A supplier to vehicle builders needs a flameproof servo motor for the wheel drives of automated guided vehicles (AGVs). These vehicles carry goods through plants where flammable gas may be present. They start, stop, reverse and creep to a mark all day. The builder bolts the motor to a wheel gearbox and feeds it from a separate servo drive on the vehicle's battery. His fitter connects both cables inside the motor with ordinary hand tools.

Stopping and holding are handled elsewhere in the vehicle. The drive must know the shaft's angle as soon as it is switched on, and must be warned before the winding overheats. The chassis leaves no room beside or below the motor, so the cables leave upward.

| Item | Target or limit |
|---|---|
| Volume | 1,000 a year |
| Supply | 48 V battery, three-phase drive |
| Rating | 1.8 kW; 6 N m at 3,000 rpm, in air of 40 °C |
| Peak torque | 18 N m for 3 s |
| Load on shaft | 900 N sideways, 30 mm before the mounting face; 450 N along the shaft |
| Bearing life | 20,000 h at 3,000 rpm under the full side load |
| Gearbox face | 110 mm square, four 9 mm holes on a 130 mm circle, pilot 95 h7 x 5 mm |
| Shaft end | 19 h6, ending 55 mm before the mounting face; 6 x 6 mm key, M6 end thread |
| Body behind mounting face | 225 mm at most |
| Width and underside | Within the 110 mm square, to 1 mm a side |
| Height above shaft axis | 135 mm at most, cable entries included |
| Mass | 9 kg at most |
| Protection | Flameproof to IEC 60079-1, group IIB; IP65 |
| Power cable | Four cores of 10 mm², 16 mm outside |
| Feedback cable | Twelve screened cores, 9 mm outside, 5 V supply |

The designer's answer:

**What sets the sizes**

Three things shape this motor: a side load far out on the shaft, an explosion that must stay inside, and a 110 mm square to fit it all in. For the explosion I assume a reference pressure of 25 bar and design for 1.5 times that, 3.75 MPa. The real pressure has to be measured.

First, where do the cables connect? A terminal box on top would keep the body short. But the glands and their caps stand 64.5 mm above the case, so they reach 119.5 mm above the axis, and only 15.5 mm is left under the limit. One terminal's board, nuts, washers and two lugs already stack up to about 25 mm. So the terminals go behind the motor, in a rear housing 53 mm long. With a flange of 18, a ribbed housing of 109 and a rear shield of 20, the body is 200 mm long.

**Joints that stop a flame**

Flat joints between the case pieces would be simplest. I work to a flame path of at least 9.5 mm, and beside a 92 mm bore a 110 mm square leaves only 9 mm at the middle of each side. Beside the 100 mm bore that takes the shield it leaves 5. So each of the four joints gets a round spigot 13.7 mm long. It has 9.8 mm of plain path behind the mouth's chamfer, then an O-ring of 2 mm cord. The two spigots that line up the bearings have 0.03 mm of nominal play, the other two 0.08.

The shaft passes a plain bore 12.7 mm long, with 0.26 mm of play on the diameter. With H7 on h6 this can grow to 0.294, where I allow 0.3. I estimate that the hot, loaded shaft moves 0.11 mm sideways, against at least 0.13 a side. That is tight, so this path is gauged on every motor. But gauging doesn't show the 0.02 mm left under load, and a shaft that rubs here could spark. So the shaft must be made to move less here, and its movement measured on a hot, loaded motor. I want 0.05 mm left, so it may move 0.08 at most. What has to be worked out is the front bearing's seat, because the hot aluminium grows 62 x 11.6 x 10⁻⁶ x 85 = 0.06 mm away from the bearing. A flange all of steel would follow the bearing, but it adds 1.2 kg, which brings the motor to 9.1, and it carries heat away less well. A steel ring shrunk into the flange is lighter, but its grip when hot and the movement that it leaves are still to be calculated. The lip seal sits behind this path.

The lid's six M4 screws are the most highly stressed. 3.75 MPa on an 84 mm circle is 20.8 kN, or 3.46 kN a screw and 395 MPa. A2-70 yields at 450 when cold, but at 105 °C at only about 0.85 x 450 = 383, so these screws miss. They need a stronger class, such as A4-80 with 0.85 x 600 = 510 MPa, and the lid's prying must be added to the sum. The shield's M6 screws, at 366 MPa, have too little in hand and need the same. Four windows through the shield join the winding's space to the terminals', so that pressure does not pile up behind a small opening.

**Shaft and bearings**

The bearing centres lie 96.5 mm apart, and the side load acts 59.5 mm before the front one. That bearing carries 900 x 156 / 96.5 = 1,455 N. A 6304, rated at about 16.8 kN, would last under 9,000 h at 3,000 rpm. A 6305 at 23.4 kN gives (23,400 / 1,455)³ x 10⁶ / 180,000 = 23,000 h. The wave washer lies round the seal's boss, which keeps the bearing close to the load.

The rear 6303 carries 555 N and locates the shaft, between shoulders and two circlips. I could locate at the front, but the circlips are easy to reach from behind, and this also keeps the encoder's gap steady. The front bearing slides in its seat under the wave washer. Over the span, aluminium outgrows steel by about 0.1 mm at 105 °C.

The shaft is 42CrMo4. Its highest bending stress is in the 21.4 mm relief before the front bearing: 900 N x 51.5 mm / 962 mm³ = 48 MPa. Even four times that, for the relief's sharp corners, is 193 MPa, where this steel, when tempered, bears about 400 in rotating bending.

**Torque from 48 volts**

I choose twelve slots and eight poles, with one coil round each tooth, because such coils have short ends. The stack is 68 mm long and 98.1 across, with a 56 mm bore. Each coil has 22 turns of 1.3 mm wire, and the four coils of a phase lie in parallel.

I estimate 0.71 mWb a tooth when hot. At 45 A the torque is 3 x 22 x 0.00071 x 4 / √2 x 45 = 6 N m. The wire then carries 45 / 4 / 1.33 = 8.5 A/mm². I expect 15.5 V a phase at 3,000 rpm, where 48 V gives 48 / √6 = 19.6 V. For 18 N m I expect 160 A, and enough voltage up to 2,700 rpm.

The magnets sit on the rotor's surface under glass tape, with 0.6 mm of running gap. Twelve slots and eight poles cog 24 times a turn, once every 15°. Two magnet rows set 7.5° apart cancel the main part of that. One lamination does for both rows: its keyway lies 3.75° off a pole, and half the stack is turned over.

The stator is shrunk into the housing by 0.1 mm. At 105 °C the aluminium outgrows the steel by 98 x 11.6 x 10⁻⁶ x 85 = 0.097 mm, so the grip is nearly gone. Two 3 mm spring pins therefore take the torque, at 187 N each for 18 N m.

**How the pieces are made**

At 1,000 a year, casting dies for the case are hard to justify, and porosity would be a worry under pressure. The housing and rear housing have constant sections, so they are lengths of 6063 extrusion, bored and tapped. The ribs come free with the profile. Flange, shield and lid are turned and milled from 6061 bar. Each motor takes 136 laminations for the stator and 136 for the rotor, so progressive dies pay. The end insulators and the ring carrier are moulded in glass-filled PPS. Bearings, seals, magnets, glands and fasteners are bought.

**Leads, terminals and feedback**

Copper rings in the carrier collect the coil ends: one for each phase and one for the star point. Three 10 mm² leads rise from the phase rings through the shield's upper window to M6 brass studs. The lugs are clamped between two nuts, so no contact rests on the laminate. Barriers 16 mm high part the phases, and earth has its own post.

The power cable enters through an M25 gland and the feedback cable through an M20. Both stand 28 mm off the middle, where the square outside and round bore leave thick metal for the threads. The glands run about as hot as the case, so both cables must be rated for 150 °C.

A disc magnet on the shaft's tail faces the encoder board, whose sensor is still to be added. It will give the angle at switch-on without a battery or a coupling. Three thermistors in the winding plug into the same board.

**Putting it together**

The wound stator goes into the hot housing from behind, then the pins and the shield with its bearing. The rotor comes in from the front with the flange on it. Both its ends are guided, because the magnets pull hard. The shaft circlip, encoder and terminal board follow from behind, then the rear housing, glands, cables and lid. To reach the terminals later, the fitter takes off only the lid. Two of its own screws jack it out by 13 mm, against the O-ring's grip.

**Check against the brief**

- Volume: the processes suit 1,000 a year; not costed.
- Supply and rating: to be tested, but the rating is missed as it stands. I expect 6 N m only on a good heat sink, such as an aluminium plate of 400 x 400 x 20 mm. In free air or on a hot gearbox I expect about 4 N m, which misses the target. A question to the buyer: can the vehicle draw heat from the flange as well as that plate does? If not, the motor must be redesigned to run cooler at 6 N m.
- Peak torque: to be tested; expected up to 2,700 rpm, not at full speed.
- Starting, reversing and creeping all day: not shown. The heat has to be worked out from the vehicle's duty cycle, which the buyer must give, and the remaining cogging measured.
- Shaft load: met in strength, with 48 MPa of bending at the worst section, or 193 with its notch, against about 400. The 450 N thrust, when it pulls outward, puts only 450 / 20.9 = 22 MPa on the shaft circlip's groove.
- Bearing life: met for fatigue, by calculation, with 23,000 h under the side load. With full thrust as well it falls to about 9,000 h. The grease's life in this heat is to be tested.
- Gearbox face and shaft end: met, with the pilot toleranced to h7 and the shaft end to h6. The 19 mm diameter is 48.5 mm long, up to its shoulder.
- Body: met, 200 mm of 225.
- Width and underside: met, 110 mm plus the paint.
- Height above the axis: met, 119.5 mm of 135.
- Mass: stated as 7.9 kg, from my sum by groups, which overruns a budget of 7 by 0.9. It is under 9; to be weighed.
- Flameproof and IP65: flameproof is missed as it stands, because the shaft moves too far in its flame path and the lid's screws are too weak when hot. Both are to be tested, but only once these are put right. The path limits must first be checked against the current standard.
- Cables: met for size, by glands for 16 and 9 mm, with the 150 °C rating as a condition on the builder. Connecting them takes a socket spanner, open spanners for the glands, hexagon keys and crimping tools; the access is to be tested.
- Angle at switch-on and heat warning: the thermistors are provided, but the angle sensor and its circuit aren't in the model yet. They must be chosen for 5 V and the case's heat; then both are to be tested.

Two trade-offs remain. The lower nut on each terminal stud has no spanner room once the board is in, so it is tightened on the bench and left alone. The shaft end is bare, oiled steel, and relies on the gearbox to keep it from rusting; the buyer must confirm that it does.

The model below still has the tight shaft path, the A2-70 screws and the missed rating, and it lacks the angle sensor. The rating holds up a release at 6 N m; the other three hold up any release.

design.py (build123d, millimetres) builds the pieces and their assembly, and ends with product, the parts list, where each made piece names the folder of its shop programs. Part 1 of 2:

FILE: design.py
"""Flameproof low-voltage servo motor for AGV drives: 110 frame, 48 V, 1.8 kW, 6 N m at 3000 rpm.

Pieces are built along z, which runs from the mounting face to the rear, with y up.
A turned profile is a list of (diameter, z) or (diameter, z, chamfer); an outline is a list of (x, y) or (x, y, radius).
"""
import math

from build123d import *


# Case
FRAME = 110
CORNER_CUT, CORNER_R = 6, 3
EDGE = 0.5
FLANGE_T, HOUSING_L, SHIELD_T, BOX_L = 18, 109, 20, 53
Z_HOUSING = FLANGE_T
Z_SHIELD = Z_HOUSING + HOUSING_L
Z_BOX = Z_SHIELD + SHIELD_T
Z_REAR = Z_BOX + BOX_L
TIE_PCD, TIE_ANGLE, TIE_SCREW_L = 112, 31.5, 25  # four M6 at each end of the housing
TIE_SINK, TIE_THREAD = 7, 16
PITCH = {3: 0.5, 4: 0.7, 6: 1, 20: 1.5, 25: 1.5}
CLEARANCE = {3: 3.4, 4: 4.5, 6: 6.6}
COUNTERBORE = {4: 8, 6: 11}
DRILL_POINT = 140

# Flameproof spigots (IEC 60079-1, IIB): a plain path of over 9.5 behind the mouth's chamfer, then an O-ring
SPIGOT_L, SPIGOT_PLAY, SPIGOT_WALL = 13.7, 0.08, 3.2
CENTRING_PLAY = 0.03  # of the two spigots that line the bearings up, and so centre the shaft in its flame path
PATH_L, MOUTH = 10.5, 0.7
CORD, CORD_GROOVE_W, CORD_GROOVE_DEPTH = 2, 2.5, 1.6
FRONT_BORE, COIL_BORE, STATOR_SEAT, SHIELD_SEAT, BOX_SEAT, BOX_BORE = 92, 95, 98, 100, 92, 84
SEAT_L = SPIGOT_L + 0.2

# Front flange: the 110 servo flange, pilot 95 h7, four holes of 9 on 130
PILOT_D, PILOT_H = 95, 5
MOUNT_PCD, MOUNT_HOLE = 130, 9
RECESS_D, RECESS_DEPTH = 40, 8
SHAFT_PATH_L, SHAFT_PATH_EDGE, SHAFT_PATH_PLAY = 12.7, 0.3, 0.26  # plain between its chamfers; IIB asks for 12.5 and allows 0.3 of play
SEAL_OD, SEAL_W, SEAL_SEAT_L = 30, 4, 4.1  # shaft seal 22 x 30 x 4
SEAL_BOSS_D, SEAL_BOSS_GAP, WAVE_GROOVE_D = 50, 0.6, 61.8  # the wave washer lies round the seal's boss, to keep the bearing near the load
WAVE_OD, WAVE_ID, WAVE_T, WAVE_H, WAVE_PRESS = 61.6, 52.3, 0.7, 2.8, 0.2  # 4.9 high when free, and drawn pressing into the bearing
FRONT_BEARING = (25, 62, 17, 36.6, 11.5)  # 6305: bore, outside, width, inner ring, ball
REAR_BEARING = (17, 47, 14, 26.5, 8.7)  # 6303
FRONT_SEAT_FIT = [-0.006, 0.013]  # J6, as the aluminium grows away from the outer ring
Z_SEAL = RECESS_DEPTH - PILOT_H + SHAFT_PATH_L + 2 * SHAFT_PATH_EDGE
Z_SEAL_BOSS = Z_SEAL + SEAL_SEAT_L
Z_FRONT_BEARING = Z_SEAL_BOSS + SEAL_BOSS_GAP
Z_WAVE = Z_FRONT_BEARING - WAVE_H
Z_COLLAR = Z_FRONT_BEARING + FRONT_BEARING[2]
FRONT_HUB_D, Z_FRONT_HUB = 68, Z_COLLAR - 1.5  # it ends short of the coils
POCKETS, POCKET_PCD, POCKET_W, POCKET_ARC, POCKET_DEPTH = 6, 77, 8.5, 40, 26  # ribs stand between them

# Ribbed housing
CHANNEL, CHANNEL_FLOOR, CHANNEL_R = 35, 41, 6
SIDE_GROOVES, SIDE_FIRST, SIDE_PITCH, SIDE_W = 7, 6, 4, 2
TOP_GROOVES, TOP_FIRST, TOP_PITCH, TOP_W = 3, 21.5, 5, 3  # the underside is like the top
GROOVE_DEPTH, GROOVE_R, RIB_R = 2, 0.8, 0.5
SEAT_RELIEF_W, RELIEF_DEPTH, COIL_ROOM_L = 1.5, 0.3, 11

# Stator: 12 slots, tooth-wound
SHEET, SHEETS = 0.5, 136
STACK = SHEET * SHEETS
Z_STACK = 44
Z_STACK_END = Z_STACK + STACK
SLOTS = 12
STATOR_SHRINK, STATOR_BORE = 0.1, 56
TOOTH_W, TOOTH_TIP, TOOTH_ROOT, SLOT_OPENING = 7.5, 29.5, 43.5, 3  # tip and root from the axis
SLOT_R, SLOT_BACK_R, TIP_R = 0.8, 10, 0.4
NOTCHES, NOTCH_D, NOTCH_PCD = 4, 3, 96.5  # they line the stack up in its jig, and two of them take pins, which pass inside the shield's flame path
PIN_L, PIN_WALL, PIN_SLOT, Z_PINS = 12, 0.6, 0.36, Z_STACK_END + 0.5  # ISO 8752 3 x 12, across the joint of stack and housing
Z_PIN_FLOOR = Z_PINS - PIN_L - 0.5
LINER_T, LINER_LIP, LINER_PROUD = 0.5, 2.5, 1
FINGER_T, FINGER_R = 1.5, 1
WALL_T, WALL_H, WALL_W, WALL_DRAFT = 1.2, 4.5, 12, 1
INSULATOR_D, INSULATOR_RIM, INSULATOR_H = 92.5, 1.5, 9.5
COIL_TURNS, COIL_WIRE, COIL_INSET, COIL_END_PLAY = 22, 1.3, 0.7, 0.3  # the copper fills 55% of a coil's side
COIL_GAP = 2.6  # the lane down each slot for the winding needle, 2.4 thick
RING_WIRE, RING_PLAY, CARRIER_FLOOR, CARRIER_BORE = 2, 0.1, 1, 61
RING_R = {"U": 39, "V": 36, "W": 33, "star": 42}
PHASES = "UVW"
Z_CARRIER = Z_STACK_END + INSULATOR_H
Z_RINGS = Z_CARRIER + CARRIER_FLOOR + RING_WIRE / 2
RING_END_R, RING_END_H, LEAD_R = 3, 17.5, RING_R["V"]  # a phase ring's ends rise, and step across to the circle on which the leads stand
SPLICE_D, SPLICE_L, SPLICE_LAP = 6.8, 20, 9  # the ring's two ends are crimped in one half, the lead in the other
Z_SPLICE = Z_RINGS + RING_END_H - SPLICE_LAP
BUSH_D, BUSH_GRIP, BUSH_OVER = 9, 0.2, 2  # the sleeve over a splice
THERMISTOR = (4, COIL_GAP, 12)  # a sleeved bead, pushed into the lane between two coils: wide, thick, long
THERMISTOR_R, THERMISTOR_ANGLES, THERMISTOR_PROUD = 36, (45, 75, 105), 2  # between V and W, W and U, U and V

# Rotor: 8 poles in two rows
POLES, SKEW = 8, 7.5
CORE_BORE, CORE_PRESS, CORE_D, CORE_R = 24, 0.03, 52, 0.3
CORE_HOLE, CORE_HOLE_PCD = 6, 35  # under every second pole, against inertia
MAGNET_SEAT, MAGNET_W, MAGNET_T, MAGNET_CROWN_R, MAGNET_PLAY = 23.5, 17, 3.6, 22, 0.2
MAGNET_L = 33.5  # two rows leave 1 between them, for the stack's tolerance
ROTOR_D = 2 * (MAGNET_SEAT + MAGNET_T)
WRAP_T = 0.3
BALANCE_T, BALANCE_PLAY, BALANCE_SHRINK = 3, 0.1, 0.08  # still tight at 120 C
CORE_KEY, CORE_KEY_DEPTH, CORE_KEY_HUB, CORE_KEY_PLAY = (8, 7, 63), 4, 3.3, 0.06  # DIN 6885 A 8 x 7

# Shaft
SHAFT_D, SHAFT_OUT, SHAFT_CHAMFER = 19, 55, 0.8
KEY, KEY_DEPTH, KEYWAY_W, KEYWAY_L = (6, 6, 40), 3.5, 5.97, 45  # DIN 6885 A 6 x 6 in a P9 keyway
KEY_ANGLE = 15
END_THREAD, END_CENTRE = 16, 7.5
TRACK_D, Z_SHOULDER = 22, -PILOT_H - 1.5  # a pinion or coupling stops on this shoulder, clear of the pilot
BEARING_PRESS, COLLAR_D, SHAFT_RELIEF_W = 0.01, 32, 1.5  # k5 seats
Z_FRONT_SEAT = Z_FRONT_BEARING + 0.5
Z_CORE_SEAT = Z_STACK - BALANCE_T
Z_REAR_BEARING = 119
Z_CLIPS = Z_REAR_BEARING + REAR_BEARING[2]
SHAFT_CLIP_T, SHAFT_CLIP_GROOVE, SHAFT_CLIP_SLOT = 1, 16.2, 1.1  # DIN 471 17 x 1
BORE_CLIP_T, BORE_CLIP_GROOVE, BORE_CLIP_SLOT = 1.75, 49.5, 1.85  # DIN 472 47 x 1.75
Z_TAPER, TAPER_D, TAPER_L, TAPER = Z_CLIPS + 3, 9, 7, 0.1  # encoder taper 1:10
Z_TAIL = Z_TAPER + TAPER_L
TAIL_THREAD, TAIL_CENTRE = 10, 5

# Rear shield
REAR_HUB_D, REAR_LIP_D, REAR_LIP_T = 55, 40, 3
Z_WEB, Z_FLOOR = 131, 139
# The leads pass the first window with their lugs on. Together the windows make one room of the case, so that no orifice piles up the pressure.
WINDOW_W, WINDOWS = 10, ((60, 120), (232, 256), (284, 308), (-10, 20))
BOX_THREAD = 12
EARTH_THREAD, EARTH_SCREW_L = 8.3, 10  # its seat is masked from the paint; its hole has a flat floor, to leave a flameproof wall of 3

# Encoder
HUB_D, HUB_STANDOFF, HUB_TIP_GAP, HUB_WEB = 14, 1, 0.5, 3.5  # it passes the rear bearing's bore, so it stays on when the rotor is drawn
SENSOR_MAGNET_D, SENSOR_MAGNET_T, SENSOR_MAGNET_PLAY = 10, 3, 0.2  # a solid disc: 90 mT at the sensor's die, which needs 30
HUB_SCREW_L, HUB_SINK_D, HUB_SINK = 12, 9.3, 0.15  # the screw's head lies sunk under the magnet
Z_HUB = Z_TAPER + HUB_STANDOFF
Z_SENSOR_MAGNET = Z_TAIL + HUB_TIP_GAP + HUB_WEB
BOARD_D, BOARD_T, BOARD_PLAY, BOARD_HOLE = 63, 1.6, 0.1, 3.2
Z_BOARD = Z_SENSOR_MAGNET + SENSOR_MAGNET_T + 2.5
MOUNT_D, MOUNT_BORE, MOUNT_PILOT_L, MOUNT_PLAY, MOUNT_RIM_H = 65, 42, 2, 0.05, 1.2
BOARD_PCD, BOARD_SCREW_L, BOARD_THREAD = 55, 20, 5.7
BOARD_ANGLES = (36, 144, 288)  # the board fits one way only
FLAT, FLAT_ANGLES = 26, (90, 198, 342)  # mount and board give way to the leads, the earth post and the standoffs
PLUG_PITCH, SOCKET_W, SOCKET_H, SOCKET_END, SOCKET_WALL, SOCKET_FLOOR = 2, 6.3, 6.3, 2.3, 0.9, 1.5  # Minitek, two rows
PLUG_H, PLUG_PLAY, LATCH_W, LATCH_T, BARB, BARB_H = 10.5, 0.1, 3, 0.7, 0.6, 3.5
FEEDBACK_POLES, FEEDBACK_AT = 12, (8.5, 11.5)  # each plug is drawn between two motor leads
THERMISTOR_POLES, THERMISTOR_AT = 4, (-8.5, 11.5)

# Terminals
STUD_PITCH, STUD_Y, STUD_L = 17, -18.5, 25
TERMINAL_T, TERMINAL_W, EAR_W, EAR_L, EAR_R = 6, 17, 8, 4.5, 4
BARRIER_T, BARRIER_H, BARRIER_L = 2, 16, 14.5  # on both sides of each stud's lugs, and clear of the socket spanner
HEAD_SLOT_W, HEAD_SLOT_L, HEAD_SLOT_DEPTH = 10.1, 50, 2
SLEEVE_D, SLEEVE_BORE, SLEEVE_HOLE, SLEEVE_L = 8, 6.2, 8.1, 4.2  # 0.2 proud of the slot's floor, so that they alone carry the studs' preload
STANDOFF_X, STANDOFF_L, TERMINAL_SCREW_L = 31, 20, 12
EARTH_POST_AT, EARTH_POST_L, EARTH_POST_SCREW_L = (-35, -2), 30, 12
LUG_W, LUG_T, LUG_HOLE, LUG_TUBE, LUG_BORE, LUG_BARREL, LUG_REACH = 11, 2, 6.4, 6.8, 4.8, 9, 20.5
LUG_PALM = 6.2
NUT_H, WASHER_T, SPRING_WASHER_T = 5.2, 1.6, 1.6
Z_TERMINAL = Z_FLOOR + STANDOFF_L
Z_STUDS = Z_TERMINAL + TERMINAL_T - SLEEVE_L
Z_NUTS = Z_TERMINAL + TERMINAL_T + WASHER_T
Z_LUGS = Z_NUTS + NUT_H  # the lugs are clamped between two nuts, so no contact rests on the laminate
Z_EARTH_LUG = Z_FLOOR + EARTH_POST_L

# Rear housing, lid and glands
GLAND_X, Z_GLAND = 28, 172
GLAND_GRIP, GLAND_GASKET_T, GLAND_SQUEEZE = 10.5, 1, 1.2  # seven threads
GLAND_LEVELS = dict(collar=3.5, low_hex=(8.5, 14), sleeve=19, high_hex=(29, 45), top=62, seal=(20, 36), lines=(52, 54))
GLAND_LINE = 0.3  # two fine grooves round each nut's barrel
POWER_GLAND = dict(x=-GLAND_X, thread=25, cable=16, way=16, collar=34, neck=30, low_hex=32, sleeve=34, high_hex=35, top=31, cap=2.5, rim=29)
SIGNAL_GLAND = dict(x=GLAND_X, thread=20, cable=9, way=12, collar=32, neck=26, low_hex=28, sleeve=28, high_hex=29, top=26, cap=0.8, rim=22)
BOX_PCD, BOX_SCREW_L, BOX_SINK = 133, 55, 8  # a flameproof wall of 3 stays between these holes and the power gland's thread
# At 1.5 times 25 bar the lid's screws bear 395 MPa of their 450, and its crown 170 of 240.
LID_RECESS, LID_T, LID_CROWN, LID_PLAY = 105, 7, 7, 0.4
LID_SCREWS, LID_PCD, LID_SCREW_L, LID_SINK, LID_THREAD = 6, 94, 20, 4.4, 18.5
Z_LID = Z_REAR - LID_T

# Nameplate and the seal label across the flange's joint
PLATE_W, PLATE_L, PLATE_T, PLATE_R, Z_PLATE = 36, 70, 0.5, 2, 87
LABEL_W, LABEL_L, LABEL_T = 32, 24, 0.15

UP, DOWN = (Align.CENTER, Align.CENTER, Align.MIN), (Align.CENTER, Align.CENTER, Align.MAX)


def polar(radius, angle):
    return radius * math.cos(math.radians(angle)), radius * math.sin(math.radians(angle))


def circle_of(diameter, count, start=0):
    return [polar(diameter / 2, start + 360 * k / count) for k in range(count)]


def swung(points, angle):
    c, s = polar(1, angle)
    return [(x * c - y * s, x * s + y * c, *rest) for x, y, *rest in points]


def chamfered(profile):
    """A turned profile with its chamfers worked out into points."""
    points = []
    for k, (d, z, *cut) in enumerate(profile):
        if not cut:
            points.append((d, z))
            continue
        for d2, z2, *_ in (profile[k - 1], profile[(k + 1) % len(profile)]):
            share = cut[0] / math.hypot((d2 - d) / 2, z2 - z)
            points.append((d + (d2 - d) * share, z + (z2 - z) * share))
    return points


def half_section(profile):
    with BuildSketch(Plane.XZ) as section:
        Polygon(*[(d / 2, z) for d, z in chamfered(profile)], align=None)
    return section.sketch


def outline_face(points):
    with BuildSketch() as shape:
        Polygon(*[point[:2] for point in points], align=None)
        for radius in {point[2] for point in points if len(point) > 2}:
            corners = [point[:2] for point in points if point[2:] == (radius,)]
            fillet([v for v in shape.vertices() if any(math.dist((v.X, v.Y), c) < 1e-4 for c in corners)], radius)
    return shape.sketch


def drill_depth(d, thread):
    return thread + 1.6 * PITCH[d]


def drilled_hole(d, depth):
    """A blind hole that runs down from the origin."""
    with BuildPart() as hole:
        revolve(half_section([(0, 0), (d, 0), (d, -depth), (0, -depth - d / 2 / math.tan(math.radians(DRILL_POINT / 2)))]), Axis.Z)
    return hole.part


def tapped_hole(d, thread):
    with BuildPart() as hole:
        add(drilled_hole(d - PITCH[d], drill_depth(d, thread)))
        Cylinder(d / 2, thread, align=DOWN)
    return hole.part


def spigot(bore, root, way, play=SPIGOT_PLAY):
    """A spigot's outside from its shoulder to its tip, with the O-ring's groove."""
    d, floor = bore - play, bore - 2 * CORD_GROOVE_DEPTH
    near, far = root + way * PATH_L, root + way * (PATH_L + CORD_GROOVE_W)
    return [(d, root), (d, near), (floor, near), (floor, far), (d, far), (d, root + way * SPIGOT_L, 0.3)]


def cord_at(root, way):
    return root + way * (PATH_L + CORD_GROOVE_W / 2)


SQUARE = [p for k in range(4) for p in swung([(FRAME / 2, FRAME / 2 - CORNER_CUT, CORNER_R), (FRAME / 2 - CORNER_CUT, FRAME / 2, CORNER_R)], 90 * k)]
TIE_HOLES = circle_of(TIE_PCD, 4, TIE_ANGLE)
PIN_HOLES = circle_of(NOTCH_PCD, 2)
CORNER_HOLES = circle_of(MOUNT_PCD, 4, 45)
BOX_HOLES = circle_of(BOX_PCD, 4, 45)
LID_HOLES = circle_of(LID_PCD, LID_SCREWS, 30)
JACK_HOLES = circle_of(LID_PCD, 2)  # M4, outside the seal: two of its own screws lift the lid by 13, until its O-ring is out
BOARD_HOLES = [polar(BOARD_PCD / 2, angle) for angle in BOARD_ANGLES]
STUDS = {phase: ((1 - k) * STUD_PITCH, STUD_Y) for k, phase in enumerate(PHASES)}
STANDOFFS = [(side * STANDOFF_X, STUD_Y) for side in (-1, 1)]
LEADS = {phase: (x, math.sqrt(LEAD_R**2 - x**2)) for phase, (x, _) in STUDS.items()}
LEAD_TURNS = {phase: math.degrees(math.atan2(y, x)) for phase, (x, y) in LEADS.items()}


def square_plate(z0, z1):
    with BuildPart() as plate:
        with BuildSketch(Plane.XY.offset(z0)):
            add(outline_face(SQUARE))
        extrude(amount=z1 - z0)
        chamfer(plate.edges().group_by(Axis.Z)[0] + plate.edges().group_by(Axis.Z)[-1], EDGE)
    return plate.part


# ---------------------------------------------------------------- case

Z_RECESS = RECESS_DEPTH - PILOT_H
Z_FRONT_SPIGOT = FLANGE_T + SPIGOT_L
SHAFT_PATH_D = TRACK_D + SHAFT_PATH_PLAY
FLANGE_PILOT = [(RECESS_D, -PILOT_H), (PILOT_D, -PILOT_H, EDGE), (PILOT_D, 0)]
FLANGE_SPIGOT = [*spigot(FRONT_BORE, FLANGE_T, 1, CENTRING_PLAY), (FRONT_HUB_D, Z_FRONT_SPIGOT), (FRONT_HUB_D, Z_FRONT_HUB, EDGE)]
FLANGE_SEATS = [(FRONT_BEARING[1], Z_FRONT_HUB, EDGE), (FRONT_BEARING[1], Z_SEAL_BOSS), (SEAL_OD, Z_SEAL_BOSS, EDGE), (SEAL_OD, Z_SEAL),
                (SHAFT_PATH_D, Z_SEAL, SHAFT_PATH_EDGE), (SHAFT_PATH_D, Z_RECESS, SHAFT_PATH_EDGE)]
FLANGE_RECESS = [(RECESS_D, Z_RECESS), (RECESS_D, -PILOT_H, EDGE)]


def make_front_flange():
    with BuildPart() as flange:
        add(square_plate(0, FLANGE_T))
        revolve(half_section([(0, -PILOT_H), *FLANGE_PILOT[1:], (0, 0)]), Axis.Z)
        revolve(half_section([(0, FLANGE_T), *FLANGE_SPIGOT, (0, Z_FRONT_HUB)]), Axis.Z)
        bores = [(0, Z_FRONT_HUB), (FRONT_HUB_D, Z_FRONT_HUB), *FLANGE_SEATS, *FLANGE_RECESS, (PILOT_D, -PILOT_H), (0, -PILOT_H)]
        revolve(half_section([(0, Z_FRONT_HUB), *chamfered(bores)[2:-2], (0, -PILOT_H)]), Axis.Z, mode=Mode.SUBTRACT)
        with BuildSketch(Plane.XY.offset(Z_WAVE)):
            Circle(WAVE_GROOVE_D / 2)
            Circle(SEAL_BOSS_D / 2, mode=Mode.SUBTRACT)
        extrude(amount=WAVE_H, mode=Mode.SUBTRACT)
        with BuildSketch(Plane.XY.offset(Z_FRONT_SPIGOT)):
            for k in range(POCKETS):
                SlotArc(Edge.make_circle(POCKET_PCD / 2, start_angle=360 * k / POCKETS, end_angle=360 * k / POCKETS + POCKET_ARC), POCKET_W)
        extrude(amount=-POCKET_DEPTH, mode=Mode.SUBTRACT)
        with Locations(*CORNER_HOLES):
            Cylinder(MOUNT_HOLE / 2, FLANGE_T, align=UP, mode=Mode.SUBTRACT)
        with Locations(*TIE_HOLES):
            Cylinder(CLEARANCE[6] / 2, FLANGE_T, align=UP, mode=Mode.SUBTRACT)
            Cylinder(COUNTERBORE[6] / 2, TIE_SINK, align=UP, mode=Mode.SUBTRACT)
    return flange.part


def grooves(count, first, pitch, width):
    """Ribs and grooves up one face, from its middle."""
    out, floor = FRAME / 2, FRAME / 2 - GROOVE_DEPTH
    return [point for k in range(count) for low, high in [(first + k * pitch - width / 2, first + k * pitch + width / 2)]
            for point in ((out, low, RIB_R), (floor, low, GROOVE_R), (floor, high, GROOVE_R), (out, high, RIB_R))]


CHANNEL_SIDE = [(FRAME / 2, CHANNEL, RIB_R), (CHANNEL_FLOOR, CHANNEL, CHANNEL_R)]
QUARTER = [*grooves(SIDE_GROOVES, SIDE_FIRST, SIDE_PITCH, SIDE_W), *CHANNEL_SIDE,
           *[(y, x, r) for x, y, r in [*grooves(TOP_GROOVES, TOP_FIRST, TOP_PITCH, TOP_W), *CHANNEL_SIDE][::-1]]]
UPPER_HALF = [*QUARTER, *[(-x, y, r) for x, y, r in QUARTER[::-1]]]
HOUSING_OUTLINE = [*UPPER_HALF, *swung(UPPER_HALF, 180)]
STATOR_STOP, PIN_DEPTH = Z_STACK - Z_HOUSING, Z_SHIELD - Z_PIN_FLOOR
HOUSING_MOUTH = [(STATOR_SEAT, HOUSING_L - SEAT_L, EDGE), (SHIELD_SEAT, HOUSING_L - SEAT_L), (SHIELD_SEAT, HOUSING_L - MOUTH), (SHIELD_SEAT + 2 * MOUTH, HOUSING_L)]
COIL_ROOM = [(FRONT_BORE, STATOR_STOP - COIL_ROOM_L), (COIL_BORE, STATOR_STOP - COIL_ROOM_L), (COIL_BORE, STATOR_STOP)]


def make_housing():
    with BuildPart() as housing:
        extrude(outline_face(HOUSING_OUTLINE), amount=HOUSING_L, dir=(0, 0, 1))
        relief = STATOR_SEAT + 2 * RELIEF_DEPTH
        bore = [(0, 0), (FRONT_BORE + 2 * MOUTH, 0), (FRONT_BORE, MOUTH), *COIL_ROOM, (relief, STATOR_STOP),
                (relief, STATOR_STOP + SEAT_RELIEF_W), (STATOR_SEAT, STATOR_STOP + SEAT_RELIEF_W), *HOUSING_MOUTH, (0, HOUSING_L)]
        revolve(half_section(bore), Axis.Z, mode=Mode.SUBTRACT)
        with Locations(*[(x, y, HOUSING_L) for x, y in PIN_HOLES]):
            add(drilled_hole(NOTCH_D, PIN_DEPTH), mode=Mode.SUBTRACT)
        with Locations(*[Pos(x, y, HOUSING_L) for x, y in TIE_HOLES], *[Pos(x, y) * Rot(X=180) for x, y in TIE_HOLES]):
            add(tapped_hole(6, TIE_THREAD), mode=Mode.SUBTRACT)
    return housing.part


# The shield's own z starts at the face that meets the housing.
SHIELD_WEB, SHIELD_FLOOR = Z_WEB - Z_SHIELD, Z_FLOOR - Z_SHIELD
SHIELD_BEARING, SHIELD_CLIP = Z_REAR_BEARING - Z_SHIELD, Z_CLIPS - Z_SHIELD
SHIELD_HUB = SHIELD_BEARING - REAR_LIP_T
SHIELD_CAVITY = SHIELD_SEAT - 2 * SPIGOT_WALL
SHIELD_BORES = [(BOX_BORE + 0.6, SHIELD_T + SPIGOT_L), (BOX_BORE, SHIELD_T + SPIGOT_L - 0.3), (BOX_BORE, SHIELD_FLOOR),
                (REAR_BEARING[1], SHIELD_FLOOR, EDGE), (REAR_BEARING[1], SHIELD_BEARING), (REAR_LIP_D, SHIELD_BEARING), (REAR_LIP_D, -SPIGOT_L)]


def make_rear_shield():
    with BuildPart() as shield:
        add(square_plate(0, SHIELD_T))
        revolve(half_section([(0, 0), *spigot(SHIELD_SEAT, 0, -1, CENTRING_PLAY), (0, -SPIGOT_L)]), Axis.Z)
        revolve(half_section([(0, SHIELD_T), *spigot(BOX_SEAT, SHIELD_T, 1), (0, SHIELD_T + SPIGOT_L)]), Axis.Z)
        revolve(half_section([(0, SHIELD_T + SPIGOT_L), *SHIELD_BORES, (0, -SPIGOT_L)]), Axis.Z, mode=Mode.SUBTRACT)
        cavity = [(0, -SPIGOT_L), (SHIELD_CAVITY, -SPIGOT_L), (SHIELD_CAVITY, SHIELD_WEB), (REAR_HUB_D, SHIELD_WEB), (REAR_HUB_D, SHIELD_HUB), (0, SHIELD_HUB)]
        revolve(half_section(cavity), Axis.Z, mode=Mode.SUBTRACT)
        with Locations((0, 0, SHIELD_CLIP)):
            Cylinder(BORE_CLIP_GROOVE / 2, BORE_CLIP_SLOT, align=UP, mode=Mode.SUBTRACT)
        with BuildSketch(Plane.XY.offset(SHIELD_WEB)):
            for start, end in WINDOWS:
                SlotArc(Edge.make_circle(LEAD_R, start_angle=start, end_angle=end), WINDOW_W)
        extrude(amount=Z_FLOOR - Z_WEB, mode=Mode.SUBTRACT)
        with Locations(Plane.XY.offset(SHIELD_T)):
            with Locations(*TIE_HOLES):
                CounterBoreHole(CLEARANCE[6] / 2, COUNTERBORE[6] / 2, TIE_SINK, SHIELD_T)
            with Locations(*BOX_HOLES):
                add(tapped_hole(6, BOX_THREAD), mode=Mode.SUBTRACT)
        with Locations(Plane.XY.offset(SHIELD_FLOOR)):
            for places, d in ((STANDOFFS, 4), ([EARTH_POST_AT], 6)):
                with Locations(*places):
                    Cylinder(d / 2, Z_FLOOR - Z_WEB, align=DOWN, mode=Mode.SUBTRACT)
            with Locations(*BOARD_HOLES):
                add(tapped_hole(3, BOARD_THREAD), mode=Mode.SUBTRACT)
        with Locations(Pos(0, FRAME / 2, SHIELD_T / 2) * Rot(X=-90)):
            Cylinder(6 / 2, EARTH_THREAD, align=DOWN, mode=Mode.SUBTRACT)
            Cylinder((6 - PITCH[6]) / 2, drill_depth(6, EARTH_THREAD), align=DOWN, mode=Mode.SUBTRACT)
    return shield.part


BOX_FRONT_BORE = [(BOX_SEAT + 2 * MOUTH, 0), (BOX_SEAT, MOUTH), (BOX_SEAT, SEAT_L), (BOX_BORE, SEAT_L, EDGE)]
BOX_REAR_BORE = [(BOX_BORE, BOX_L - LID_T, MOUTH), (LID_RECESS, BOX_L - LID_T), (LID_RECESS, BOX_L - 0.3), (LID_RECESS + 0.6, BOX_L)]
GLAND_THREAD = GLAND_GRIP + 2.3


def make_rear_housing():
    with BuildPart() as box:
        add(square_plate(0, BOX_L))
        revolve(half_section([(0, 0), *BOX_FRONT_BORE, *BOX_REAR_BORE, (0, BOX_L)]), Axis.Z, mode=Mode.SUBTRACT)
        with Locations(*[(x, y, BOX_L) for x, y in BOX_HOLES]):
            CounterBoreHole(CLEARANCE[6] / 2, COUNTERBORE[6] / 2, BOX_SINK, BOX_L)
        with Locations(*[(x, y, BOX_L - LID_T) for x, y in LID_HOLES]):
            add(tapped_hole(4, LID_THREAD), mode=Mode.SUBTRACT)
        for gland in (POWER_GLAND, SIGNAL_GLAND):
            d = gland["thread"]
            with Locations(Pos(gland["x"], FRAME / 2, Z_GLAND - Z_BOX) * Rot(X=-90)):
                Cylinder(d / 2, GLAND_THREAD, align=DOWN, mode=Mode.SUBTRACT)
                Cylinder((d - PITCH[d]) / 2, drill_depth(d, GLAND_THREAD), align=DOWN, mode=Mode.SUBTRACT)
                Cylinder(gland["way"] / 2, FRAME / 2, align=DOWN, mode=Mode.SUBTRACT)
    return box.part


LID_D, LID_CUP, LID_FLOOR = LID_RECESS - LID_PLAY, BOX_BORE - 2 * SPIGOT_WALL, LID_T - LID_CROWN


def make_rear_lid():
    with BuildPart() as lid:
        revolve(half_section([(0, LID_FLOOR), (0, LID_T), (LID_D, LID_T, 0.3), (LID_D, 0, EDGE), *spigot(BOX_BORE, 0, -1), (LID_CUP, -SPIGOT_L, 0.3), (LID_CUP, LID_FLOOR)]), Axis.Z)
        with Locations(*[(x, y, LID_T) for x, y in LID_HOLES]):
            CounterBoreHole(CLEARANCE[4] / 2, COUNTERBORE[4] / 2, LID_SINK, LID_T)
        with Locations(*JACK_HOLES):
            Cylinder(4 / 2, LID_T, align=UP, mode=Mode.SUBTRACT)
    return lid.part


PLATE_OUTLINE = [(x * PLATE_W / 2, y * PLATE_L / 2, PLATE_R) for x, y in ((1, -1), (1, 1), (-1, 1), (-1, -1))]


def make_nameplate():
    with BuildPart() as plate:
        with BuildSketch():
            RectangleRounded(PLATE_W, PLATE_L, PLATE_R)
        extrude(amount=PLATE_T)
    return plate.part


def make_seal_label():
    with BuildPart() as label:
        with BuildSketch():
            Ellipse(LABEL_W / 2, LABEL_L / 2)
        extrude(amount=LABEL_T)
    return label.part


# ---------------------------------------------------------------- stator

HALF_PITCH = 180 / SLOTS
STATOR_D = STATOR_SEAT + STATOR_SHRINK


def slot_side(points):
    """Points beside the tooth that lies along x, seen from the slot that lies along x: the lower side, then the upper."""
    lower = swung(points, -HALF_PITCH)
    return lower, [(x, -y, *rest) for x, y, *rest in lower[::-1]]


def beside_slot_middle(x, gap):
    """The y, at x along a tooth, that lies gap short of the slot's middle."""
    return x * math.tan(math.radians(HALF_PITCH)) - gap / math.cos(math.radians(HALF_PITCH))


def slot_outline():
    inside = STATOR_BORE / 2 - 2
    lower, upper = slot_side([(inside, beside_slot_middle(inside, SLOT_OPENING / 2), TIP_R), (TOOTH_TIP, beside_slot_middle(TOOTH_TIP, SLOT_OPENING / 2), TIP_R),
                              (TOOTH_TIP, TOOTH_W / 2, SLOT_R), (TOOTH_ROOT, TOOTH_W / 2, SLOT_R)])
    return [*lower, (TOOTH_ROOT / math.cos(math.radians(HALF_PITCH)), 0, SLOT_BACK_R), *upper]


def make_stator_lamination():
    with BuildPart() as lamination:
        with BuildSketch():
            Circle(STATOR_D / 2)
            Circle(STATOR_BORE / 2, mode=Mode.SUBTRACT)
            with PolarLocations(0, SLOTS, HALF_PITCH):
                add(outline_face(slot_outline()), mode=Mode.SUBTRACT)
            with PolarLocations(NOTCH_PCD / 2, NOTCHES):
                Circle(NOTCH_D / 2, mode=Mode.SUBTRACT)
        extrude(amount=SHEET)
    return lamination.part


LINER_L = STACK + 2 * LINER_PROUD


def liner_face(inset):
    """One face of the liner: the slot's wall, moved in by inset."""
    r = SLOT_R - inset
    tip, root, flank = TOOTH_TIP + inset, TOOTH_ROOT - inset, TOOTH_W / 2 + inset
    lower, upper = slot_side([(tip, TOOTH_W / 2 + LINER_LIP), (tip, flank, r), (root, flank, r)])
    return [*lower, (root / math.cos(math.radians(HALF_PITCH)), 0, SLOT_BACK_R - inset), *upper]


LINER_OUTLINE = [*liner_face(0), *liner_face(LINER_T)[::-1]]


def make_slot_liner():
    with BuildPart() as liner:
        extrude(outline_face(LINER_OUTLINE), amount=LINER_L, dir=(0, 0, 1))
    return liner.part


def make_end_insulator():
    lean = INSULATOR_H * math.tan(math.radians(WALL_DRAFT))
    inner, start = INSULATOR_D - 2 * INSULATOR_RIM, TOOTH_TIP - WALL_T / 2
    with BuildPart() as tooth:
        with Locations((start, 0)):
            Box((INSULATOR_D - INSULATOR_RIM) / 2 - start, TOOTH_W, FINGER_T, align=(Align.MIN, Align.CENTER, Align.MIN))
        fillet(tooth.edges().filter_by(Axis.X).group_by(Axis.Z)[-1], FINGER_R)
        with BuildSketch():
            with Locations((start, 0)):
                Rectangle(WALL_T, WALL_W)
        extrude(amount=WALL_H, taper=WALL_DRAFT)
    with BuildPart() as insulator:
        revolve(half_section([(inner, 0), (INSULATOR_D, 0), (INSULATOR_D - 2 * lean, INSULATOR_H), (inner + 2 * lean, INSULATOR_H)]), Axis.Z)
        with PolarLocations(0, SLOTS):
            add(tooth.part)
    return insulator.part


def make_coil(phase):
    """Round the tooth along x; one end, folded double, cradles its phase's ring, and the other the star ring. The turns are one solid"""
    wide, long = TOOTH_W + 2 * LINER_T, STACK + 2 * FINGER_T
    near, far = TOOTH_TIP + COIL_INSET, TOOTH_ROOT - COIL_INSET
    with BuildPart() as coil:
        for x in (near, far):
            build = beside_slot_middle(x, COIL_GAP / 2) - wide / 2
            with BuildSketch(Plane.YZ.offset(x)):
                with Locations((0, STACK / 2)):
                    RectangleRounded(wide + 2 * build, long + 2 * build, FINGER_R + build)
        loft(ruled=True)
        with BuildSketch(Plane.YZ.offset(near)):
            with Locations((0, STACK / 2)):
                RectangleRounded(wide, long, FINGER_R)
        extrude(amount=far - near, mode=Mode.SUBTRACT)
        with BuildSketch(Plane.XY.offset(STACK + FINGER_T + 1)):
            with Locations(*[(RING_R[ring], 0) for ring in (phase, "star")]):
                SlotOverall(2 * COIL_WIRE, COIL_WIRE, rotation=90)
        extrude(amount=INSULATOR_H + CARRIER_FLOOR - FINGER_T - 1 + RING_WIRE / 2)
        with Locations((0, 0, Z_RINGS - Z_STACK)):
            for ring in (phase, "star"):
                Torus(RING_R[ring], RING_WIRE / 2, mode=Mode.SUBTRACT)
    return coil.part


def make_ring_carrier():
    with BuildPart() as carrier:
        with BuildSketch():
            Circle(INSULATOR_D / 2)
            Circle(CARRIER_BORE / 2, mode=Mode.SUBTRACT)
        extrude(amount=CARRIER_FLOOR + RING_WIRE)
        with BuildSketch(Plane.XZ):
            with Locations(*[(r, CARRIER_FLOOR + RING_WIRE) for r in RING_R.values()]):
                RectangleRounded(RING_WIRE + RING_PLAY, 2 * RING_WIRE, RING_WIRE / 4)
        revolve(axis=Axis.Z, mode=Mode.SUBTRACT)
        with BuildSketch():
            for ring, count, start in [("star", SLOTS, 0), *[(phase, SLOTS // 3, 2 * HALF_PITCH * k) for k, phase in enumerate(PHASES)]]:
                with PolarLocations(RING_R[ring], count, start):
                    SlotOverall(2 * COIL_WIRE + COIL_END_PLAY, COIL_WIRE + COIL_END_PLAY, rotation=90)
        extrude(amount=CARRIER_FLOOR + RING_WIRE, mode=Mode.SUBTRACT)
    return carrier.part


def ring_ends(phase):
    """The angle from x at which a phase ring's arc begins, its heading there, and where that end stands."""
    radius = RING_R[phase]
    angle = math.degrees(math.atan2(RING_END_R, radius) + math.asin((RING_WIRE + RING_PLAY) / 2 / math.hypot(radius, RING_END_R)))
    heading = Vector(polar(1, angle + 90))
    return angle, heading, Vector(polar(radius, angle)) - heading * RING_END_R


def ring_step(phase):
    """How far a phase ring's ends step outward, the angle of the step's two bends, and the height that these take."""
    step = LEAD_R - RING_R[phase]
    bend = math.degrees(math.acos(1 - abs(step) / 2 / RING_END_R))
    return step, bend, polar(2 * RING_END_R, bend)[1]


def make_phase_ring(phase):
    (angle, heading, foot), (step, _, rise) = ring_ends(phase), ring_step(phase)
    knee, top = foot + (0, 0, RING_END_R), foot + (step, 0, RING_END_H)
    stepped, middle = knee + (step, 0, rise), knee + (step / 2, 0, rise / 2)
    with BuildPart() as ring:
        with BuildLine() as half:
            Line(top, stepped)
            if step:
                TangentArc(stepped, middle, tangent=(0, 0, -1))
                TangentArc(knee, middle, tangent=(0, 0, 1))
            TangentArc(knee, foot + heading * RING_END_R, tangent=(0, 0, -1))
            CenterArc((0, 0), RING_R[phase], angle, 180 - angle)
        with BuildSketch(Plane(top)):
            Circle(RING_WIRE / 2)
        sweep(path=half.line)
        mirror(about=Plane.XZ)
    return ring.part


def make_u_ring():
    return make_phase_ring("U")


def make_v_ring():
    return make_phase_ring("V")


def make_w_ring():
    return make_phase_ring("W")


def make_star_ring():
    with BuildPart() as ring:
        Torus(RING_R["star"], RING_WIRE / 2)
    return ring.part


def make_thermistor():
    with BuildPart() as sensor:
        Box(*THERMISTOR, align=DOWN)
        fillet(sensor.edges().filter_by(Axis.Z), 0.8)
    return sensor.part


# ---------------------------------------------------------------- rotor

FRONT_SEAT, REAR_SEAT, CORE_SEAT = FRONT_BEARING[0] + BEARING_PRESS, REAR_BEARING[0] + BEARING_PRESS, CORE_BORE + CORE_PRESS
TAIL_D = TAPER_D - TAPER * TAPER_L
Z_KEYWAY_END = KEYWAY_L - SHAFT_OUT
Z_CORE_KEY = Z_STACK + STACK / 2
# Floor, front flank and width of each groove
FRONT_RELIEFS = [(d - 2 * RELIEF_DEPTH, z - SHAFT_RELIEF_W, SHAFT_RELIEF_W) for d, z in ((SHAFT_D, Z_SHOULDER), (TRACK_D, Z_FRONT_SEAT), (FRONT_BEARING[0], Z_COLLAR))]
REAR_GROOVES = [(REAR_BEARING[0] - 2 * RELIEF_DEPTH, Z_REAR_BEARING, SHAFT_RELIEF_W), (SHAFT_CLIP_GROOVE, Z_CLIPS, SHAFT_CLIP_SLOT)]


def shaft_profile(stock=0):
    """From the output end to the tail; stock is left on the diameters that are ground."""
    return [(0, -SHAFT_OUT), (SHAFT_D + stock, -SHAFT_OUT, SHAFT_CHAMFER + stock / 2), (SHAFT_D + stock, Z_SHOULDER),
            (TRACK_D + stock, Z_SHOULDER, EDGE + stock / 2), (TRACK_D + stock, Z_FRONT_SEAT), (FRONT_SEAT + stock, Z_FRONT_SEAT, EDGE + stock / 2),
            (FRONT_SEAT + stock, Z_COLLAR), (COLLAR_D, Z_COLLAR, 0.3), (COLLAR_D, Z_CORE_SEAT, 0.3), (CORE_SEAT + stock, Z_CORE_SEAT),
            (CORE_SEAT + stock, Z_REAR_BEARING, 0.8 + stock / 2), (REAR_SEAT + stock, Z_REAR_BEARING), (REAR_SEAT + stock, Z_TAPER, EDGE + stock / 2),
            (TAPER_D, Z_TAPER), (TAIL_D, Z_TAIL, 0.3), (0, Z_TAIL)]


def make_shaft():
    with BuildPart() as shaft:
        revolve(half_section(shaft_profile()), Axis.Z)
        for floor, z, width in FRONT_RELIEFS + REAR_GROOVES:
            revolve(half_section([(floor, z), (floor + 2, z), (floor + 2, z + width), (floor, z + width)]), Axis.Z, mode=Mode.SUBTRACT)
        with BuildSketch(Plane.ZX.offset(SHAFT_D / 2 - KEY_DEPTH)):
            with Locations((-SHAFT_OUT, 0)):
                SlotOverall(2 * KEYWAY_L, KEYWAY_W)
        extrude(amount=KEY[1], mode=Mode.SUBTRACT)
        with BuildSketch(Plane.ZX.offset(CORE_BORE / 2 - CORE_KEY_DEPTH)):
            with Locations((Z_CORE_KEY, 0)):
                SlotOverall(CORE_KEY[2], CORE_KEY[0])
        extrude(amount=CORE_KEY[1], mode=Mode.SUBTRACT)
        for end, d, thread, centre in ((Pos(Z=-SHAFT_OUT) * Rot(X=180), 6, END_THREAD, END_CENTRE), (Pos(Z=Z_TAIL), 4, TAIL_THREAD, TAIL_CENTRE)):
            with Locations(end):
                add(tapped_hole(d, thread), mode=Mode.SUBTRACT)
                Cone(0, centre / 2, centre / 2 / math.tan(math.radians(30)), align=DOWN, mode=Mode.SUBTRACT)
    return shaft.part


POLE_ANGLES = [90 + SKEW / 2 + 360 * k / POLES for k in range(POLES)]
SEAT_HALF = (MAGNET_W + MAGNET_PLAY) / 2
NOSE = math.sqrt((CORE_D / 2) ** 2 - SEAT_HALF**2)
CORE_OUTLINE = [p for angle in POLE_ANGLES for p in swung([(NOSE, -SEAT_HALF, CORE_R), (MAGNET_SEAT, -SEAT_HALF, CORE_R), (MAGNET_SEAT, SEAT_HALF, CORE_R), (NOSE, SEAT_HALF, CORE_R)], angle)]
CORE_HOLES = [polar(CORE_HOLE_PCD / 2, angle) for angle in POLE_ANGLES[1::2]]
CORE_KEYWAY = [(x * (CORE_KEY[0] + CORE_KEY_PLAY) / 2, y, CORE_R) for x, y in ((1, CORE_BORE / 4), (1, CORE_BORE / 2 + CORE_KEY_HUB), (-1, CORE_BORE / 2 + CORE_KEY_HUB), (-1, CORE_BORE / 4))]


def make_rotor_lamination():
    """The keyway lies half the skew off a pole, so the half stack that is turned over gives the whole skew."""
    with BuildPart() as lamination:
        with BuildSketch():
            add(outline_face(CORE_OUTLINE))
            Circle(CORE_BORE / 2, mode=Mode.SUBTRACT)
            add(outline_face(CORE_KEYWAY), mode=Mode.SUBTRACT)
            with Locations(*CORE_HOLES):
                Circle(CORE_HOLE / 2, mode=Mode.SUBTRACT)
        extrude(amount=SHEET)
    return lamination.part


BALANCE_D, BALANCE_BORE = ROTOR_D - BALANCE_PLAY, CORE_SEAT - BALANCE_SHRINK
BALANCE_PROFILE = [(BALANCE_BORE, 0, EDGE), (BALANCE_D, 0, 0.3), (BALANCE_D, BALANCE_T, 0.3), (BALANCE_BORE, BALANCE_T, 0.3)]


def make_balance_ring():
    with BuildPart() as ring:
        revolve(half_section(BALANCE_PROFILE), Axis.Z)
    return ring.part


def make_rotor_magnet():
    with BuildPart() as magnet:
        with BuildSketch():
            Rectangle(MAGNET_T + 1, MAGNET_W, align=(Align.MIN, Align.CENTER))
            with Locations((MAGNET_T - MAGNET_CROWN_R, 0)):
                Circle(MAGNET_CROWN_R, mode=Mode.INTERSECT)
        extrude(amount=MAGNET_L)
        chamfer(magnet.edges().filter_by(Axis.Z).group_by(Axis.X)[0], 0.3)
    return magnet.part


def make_ring(bore, outside, length):
    with BuildPart() as ring:
        Cylinder(outside / 2, length, align=UP)
        Cylinder(bore / 2, length, align=UP, mode=Mode.SUBTRACT)
    return ring.part


def make_rotor_wrap():
    return make_ring(ROTOR_D, ROTOR_D + 2 * WRAP_T, STACK + 2 * BALANCE_T)


# ---------------------------------------------------------------- encoder and terminals

HUB_CONE_L = Z_TAIL + HUB_TIP_GAP - Z_HUB
HUB_SEAT = Z_SENSOR_MAGNET - Z_HUB
HUB_L = HUB_SEAT + SENSOR_MAGNET_T
HUB_MOUTH, HUB_POCKET = TAPER_D - TAPER * HUB_STANDOFF, SENSOR_MAGNET_D + SENSOR_MAGNET_PLAY
HUB_CONE = [(HUB_MOUTH, 0, 0.3), (HUB_MOUTH - TAPER * HUB_CONE_L, HUB_CONE_L), (CLEARANCE[4], HUB_CONE_L)]
HUB_CUP = [(CLEARANCE[4], HUB_SEAT - (HUB_SINK_D - CLEARANCE[4]) / 2), (HUB_SINK_D, HUB_SEAT), (HUB_POCKET, HUB_SEAT), (HUB_POCKET, HUB_L, 0.3)]


def make_encoder_hub():
    with BuildPart() as hub:
        revolve(half_section([*HUB_CONE, *HUB_CUP, (HUB_D, HUB_L, 0.3), (HUB_D, 0, 0.3)]), Axis.Z)
    return hub.part


def make_encoder_magnet():
    with BuildPart() as magnet:
        Cylinder(SENSOR_MAGNET_D / 2, SENSOR_MAGNET_T, align=UP)
        chamfer(magnet.edges().filter_by(GeomType.CIRCLE), 0.2)
    return magnet.part


MOUNT_H, MOUNT_PILOT_D, BOARD_SEAT = Z_BOARD - Z_FLOOR, REAR_BEARING[1] - MOUNT_PLAY, BOARD_D + BOARD_PLAY


def beyond_flats():
    with BuildSketch() as flats:
        for angle in FLAT_ANGLES:
            with Locations(Rot(Z=angle) * Pos(FLAT)):
                Rectangle(MOUNT_D / 2 - FLAT + 1, 2 * FLAT, align=(Align.MIN, Align.CENTER))
    return flats.sketch


def make_encoder_mount():
    """Centres the board on the bearing's bore, and is the baffle that keeps wires off the hub."""
    top = MOUNT_H + MOUNT_RIM_H
    with BuildPart() as mount:
        revolve(half_section([(MOUNT_BORE, -MOUNT_PILOT_L), (MOUNT_PILOT_D, -MOUNT_PILOT_L, 0.3), (MOUNT_PILOT_D, 0), (MOUNT_D, 0, 0.3), (MOUNT_D, top),
                              (BOARD_SEAT, top, 0.3), (BOARD_SEAT, MOUNT_H), (MOUNT_BORE, MOUNT_H, 0.3)]), Axis.Z)
        extrude(beyond_flats(), amount=top, mode=Mode.SUBTRACT)
        with Locations(*BOARD_HOLES):
            Cylinder(CLEARANCE[3] / 2, MOUNT_H, align=UP, mode=Mode.SUBTRACT)
    return mount.part


def make_encoder_board():
    with BuildPart() as board:
        with BuildSketch():
            Circle(BOARD_D / 2)
            add(beyond_flats(), mode=Mode.SUBTRACT)
            with Locations(*BOARD_HOLES):
                Circle(BOARD_HOLE / 2, mode=Mode.SUBTRACT)
        extrude(amount=BOARD_T)
    return board.part


def socket_length(poles):
    return (poles / 2 - 1) * PLUG_PITCH + 2 * SOCKET_END


def make_socket(poles):
    length, side = socket_length(poles), SOCKET_W / 2
    with BuildPart() as socket:
        Box(length, SOCKET_W, SOCKET_H, align=UP)
        with Locations((0, 0, SOCKET_FLOOR)):
            Box(length - 2 * SOCKET_WALL, SOCKET_W - 2 * SOCKET_WALL, SOCKET_H, align=UP, mode=Mode.SUBTRACT)
            with Locations((0, -side)):
                Box(PLUG_PITCH, 4 * SOCKET_WALL, SOCKET_H, align=UP, mode=Mode.SUBTRACT)  # keyway
        with BuildSketch(Plane.YZ):
            Polygon((side, BARB_H), (side + BARB, BARB_H), (side, BARB_H + 3 * BARB), align=None)
        extrude(amount=LATCH_W / 2, both=True)
    return socket.part

def make_plug(poles):
    """Its latch rocks on a bridge: the hook lies under the socket's barb, and a thumb on the other end lifts it."""
    length, width = (size - 2 * SOCKET_WALL - PLUG_PLAY for size in (socket_length(poles), SOCKET_W))
    tip, hook, bridge = SOCKET_W / 2 + PLUG_PLAY, BARB_H - PLUG_PLAY, PLUG_H - 3
    arm = tip + BARB
    with BuildPart() as plug:
        with Locations((0, 0, SOCKET_FLOOR)):
            Box(length, width, PLUG_H - SOCKET_FLOOR, align=UP)
            with Locations((0, -width / 2)):
                Box(PLUG_PITCH - 2 * PLUG_PLAY, 2 * SOCKET_WALL, PLUG_H - SOCKET_FLOOR, align=UP)  # key
        with BuildSketch(Plane.YZ):
            Polygon((arm, hook - 2 * BARB), (arm + LATCH_T, hook - 2 * BARB), (arm + LATCH_T, PLUG_H), (arm, PLUG_H), (arm, bridge + LATCH_T),
                    (width / 2, bridge + LATCH_T), (width / 2, bridge), (arm, bridge), (arm, hook), (tip, hook), align=None)
        extrude(amount=LATCH_W / 2, both=True)
    return plug.part


BARRIERS = [(k - 1.5) * STUD_PITCH for k in range(len(PHASES) + 1)]
TERMINAL_SIDE, TERMINAL_END = BARRIERS[-1] + BARRIER_T / 2, STANDOFF_X + EAR_L
TERMINAL_HALF = [(TERMINAL_SIDE, -TERMINAL_W / 2), (TERMINAL_END, -EAR_W / 2, EAR_R), (TERMINAL_END, EAR_W / 2, EAR_R),
                 (TERMINAL_SIDE, TERMINAL_W / 2, EAR_R + 1), (TERMINAL_SIDE, LUG_REACH)]
TERMINAL_OUTLINE = [*TERMINAL_HALF, *[(-x, *rest) for x, *rest in TERMINAL_HALF[::-1]]]


def make_terminal_board():
    with BuildPart() as board:
        extrude(outline_face(TERMINAL_OUTLINE), amount=TERMINAL_T, dir=(0, 0, 1))
        with BuildSketch(Plane.XY.offset(TERMINAL_T)):
            with Locations(*[(x, LUG_REACH) for x in BARRIERS]):
                Rectangle(BARRIER_T, BARRIER_L, align=(Align.CENTER, Align.MAX))
        extrude(amount=BARRIER_H)
        with BuildSketch():
            SlotOverall(HEAD_SLOT_L, HEAD_SLOT_W)  # holds the studs' heads by their flats
        extrude(amount=HEAD_SLOT_DEPTH, mode=Mode.SUBTRACT)
        with GridLocations(STUD_PITCH, 0, 3, 1):
            Hole(SLEEVE_HOLE / 2)
        with GridLocations(2 * STANDOFF_X, 0, 2, 1):
            Hole(CLEARANCE[4] / 2)
    return board.part


def make_stud_sleeve():
    return make_ring(SLEEVE_BORE, SLEEVE_D, SLEEVE_L)


# ---------------------------------------------------------------- standard parts

def make_cap_screw(d, length):
    head, key = {3: (5.5, 2.5), 4: (7, 3), 6: (10, 5)}[d]
    with BuildPart() as screw:
        revolve(half_section([(0, d), (head, d, d / 10), (head, 0), (d, 0), (d, -length, d / 10), (0, -length)]), Axis.Z)
        with BuildSketch(Plane.XY.offset(d)):
            RegularPolygon(key / 2, 6, major_radius=False)
        extrude(amount=-0.55 * d, mode=Mode.SUBTRACT)
    return screw.part


def make_hub_screw():
    with BuildPart() as screw:
        revolve(half_section([(0, 0), (8.96, 0), (4, -2.48), (4, -HUB_SCREW_L, 0.4), (0, -HUB_SCREW_L)]), Axis.Z)
        with BuildSketch():
            RegularPolygon(1.25, 6, major_radius=False)
        extrude(amount=-1.8, mode=Mode.SUBTRACT)
    return screw.part


def hexagon(flats, z0, z1):
    """A hexagon bar with turned corners."""
    with BuildPart() as bar:
        revolve(half_section([(0, z0), (flats, z0), (1.2 * flats, z0 + 0.06 * flats), (1.2 * flats, z1 - 0.06 * flats), (flats, z1), (0, z1)]), Axis.Z)
        with BuildSketch(Plane.XY.offset(z0)):
            RegularPolygon(flats / 2 + 0.001, 6, major_radius=False)
        extrude(amount=z1 - z0, mode=Mode.INTERSECT)
    return bar.part


def make_stud():
    with BuildPart() as bolt:
        add(hexagon(10, 0, 4))
        revolve(half_section([(0, 0), (6, 0), (6, -STUD_L, 0.6), (0, -STUD_L)]), Axis.Z)
    return bolt.part


def make_nut():
    with BuildPart() as nut:
        add(hexagon(10, 0, NUT_H))
        Hole(3)
    return nut.part


def make_spring_washer():
    with BuildPart() as washer:
        add(make_ring(6.8, 11.8, SPRING_WASHER_T))
        with Locations(Location((6, 0, SPRING_WASHER_T / 2), (30, 0, 0))):
            Box(6, 0.4, 4 * SPRING_WASHER_T, mode=Mode.SUBTRACT)
    return washer.part


def make_standoff(d, flats, length, stud):
    undercut, neck = 1.5 * PITCH[d], d - 1.3 * PITCH[d]
    with BuildPart() as standoff:
        Cylinder(0.59 * flats, length, align=UP)
        chamfer(standoff.edges().filter_by(GeomType.CIRCLE), 0.08 * flats)
        with BuildSketch():
            RegularPolygon(flats / 2, 6, major_radius=False, rotation=30)
        extrude(amount=length, mode=Mode.INTERSECT)
        revolve(half_section([(0, 0), (neck, 0), (neck, -undercut), (d, -undercut), (d, -stud, 0.6 * PITCH[d]), (0, -stud)]), Axis.Z)
        with Locations((0, 0, length)):
            Cylinder(d / 2, 2 * d, align=DOWN, mode=Mode.SUBTRACT)
    return standoff.part


def make_spring_pin():
    with BuildPart() as pin:
        Cylinder(NOTCH_D / 2, PIN_L, align=DOWN)
        chamfer(pin.edges().filter_by(GeomType.CIRCLE), PIN_WALL, PIN_WALL / 2)
        Cylinder(NOTCH_D / 2 - PIN_WALL, PIN_L, align=DOWN, mode=Mode.SUBTRACT)
        with Locations((0, -NOTCH_D / 2)):
            Box(PIN_SLOT, NOTCH_D, PIN_L, align=DOWN, mode=Mode.SUBTRACT)
    return pin.part


def make_key(width, height, length):
    with BuildPart() as key:
        with BuildSketch():
            SlotOverall(length, width)
        extrude(amount=height)
        chamfer(key.faces().sort_by(Axis.Z)[0].edges() + key.faces().sort_by(Axis.Z)[-1].edges(), 0.3)
    return key.part


def make_inner_ring(bore, outside, width, ring, ball):
    with BuildPart() as inner:
        revolve(half_section([(bore, 0, 0.6), (ring, 0), (ring, width), (bore, width, 0.6)]), Axis.Z)
        with Locations((0, 0, width / 2)):
            Torus((bore + outside) / 4, ball / 2 + 0.03, mode=Mode.SUBTRACT)  # raceway
    return inner.part


def make_outer_ring(bore, outside, width, ring, ball):
    """The outer ring, the balls and both seals as one solid"""
    gap, land = ring + 0.6, outside - (ring - bore)
    with BuildPart() as outer:
        revolve(half_section([(gap, 0.4), (land, 0.4), (land, 0), (outside, 0, 0.6), (outside, width, 0.6), (land, width), (land, width - 0.4), (gap, width - 0.4)]), Axis.Z)
        with Locations((0, 0, width / 2)):
            Torus((bore + outside) / 4, ball / 2)
    return outer.part


def make_o_ring(bore):
    """At its free size: the groove's floor stretches it by 1%, and it is squeezed by 20%."""
    with BuildPart() as ring:
        Torus((bore - CORD) / 2, CORD / 2)
    return ring.part


def make_lip_seal():
    r, h, w = TRACK_D / 2, (SEAL_OD - TRACK_D) / 2, SEAL_W
    case = [(0.93, 0), (1, 0.1), (1, 0.9), (0.93, 1), (0.76, 1), (0.72, 0.95), (0.72, 0.28)]
    lip = [(0.3, 0.28), (0.25, 0.42), (0.3, 0.56), (0.3, 0.76), (0.36, 0.8), (0.36, 0.88), (0.3, 0.95), (0.23, 0.95), (0, 0.72), (0.205, 0.28), (0.22, 0)]
    with BuildPart() as seal:
        with BuildSketch(Plane.XZ):
            Polygon(*[(r + a * h, b * w) for a, b in case], *[(r + a * w, b * w) for a, b in lip], align=None)
            with Locations((r + 0.34 * w, 0.66 * w)):
                Circle(0.07 * w)  # garter spring
        revolve(axis=Axis.Z)
    return seal.part


def make_wave_washer():
    wave = (WAVE_H + WAVE_PRESS - WAVE_T) / 2
    rims = [Edge.make_spline([(*polar(d / 2, a), wave + polar(wave, 3 * a)[0]) for a in range(0, 360, 10)], periodic=True) for d in (WAVE_ID, WAVE_OD)]
    with BuildPart() as washer:
        extrude(Face.make_surface_from_curves(*rims), amount=WAVE_T, dir=(0, 0, 1))
    return washer.part


def make_bore_circlip():
    outer, lug, back, hole, gap = BORE_CLIP_GROOVE / 2, 6.4, 4.4, 2.5, 7.3
    reach, across = outer - lug + hole, gap / 2 + hole
    turn = math.asin(across / reach)
    with BuildPart() as ring:
        with BuildSketch() as flat:
            Circle(outer + back)
            with Locations((0, -0.2 * back)):
                Circle(outer - 0.8 * back, mode=Mode.SUBTRACT)
            with Locations(Rot(Z=math.degrees(turn)) * Pos(-gap / 4, -outer)):
                Rectangle(2 * hole + gap / 2, 2 * lug)
            mirror(about=Plane.YZ)
            Circle(outer, mode=Mode.INTERSECT)
            Rectangle(gap, 2 * outer, align=(Align.CENTER, Align.MAX), mode=Mode.SUBTRACT)
            fillet(flat.vertices(), 0.2 * back)
            with Locations(*[(side * across, -reach * math.cos(turn)) for side in (-1, 1)]):
                Circle(hole / 2, mode=Mode.SUBTRACT)
        extrude(amount=BORE_CLIP_T)
    return ring.part
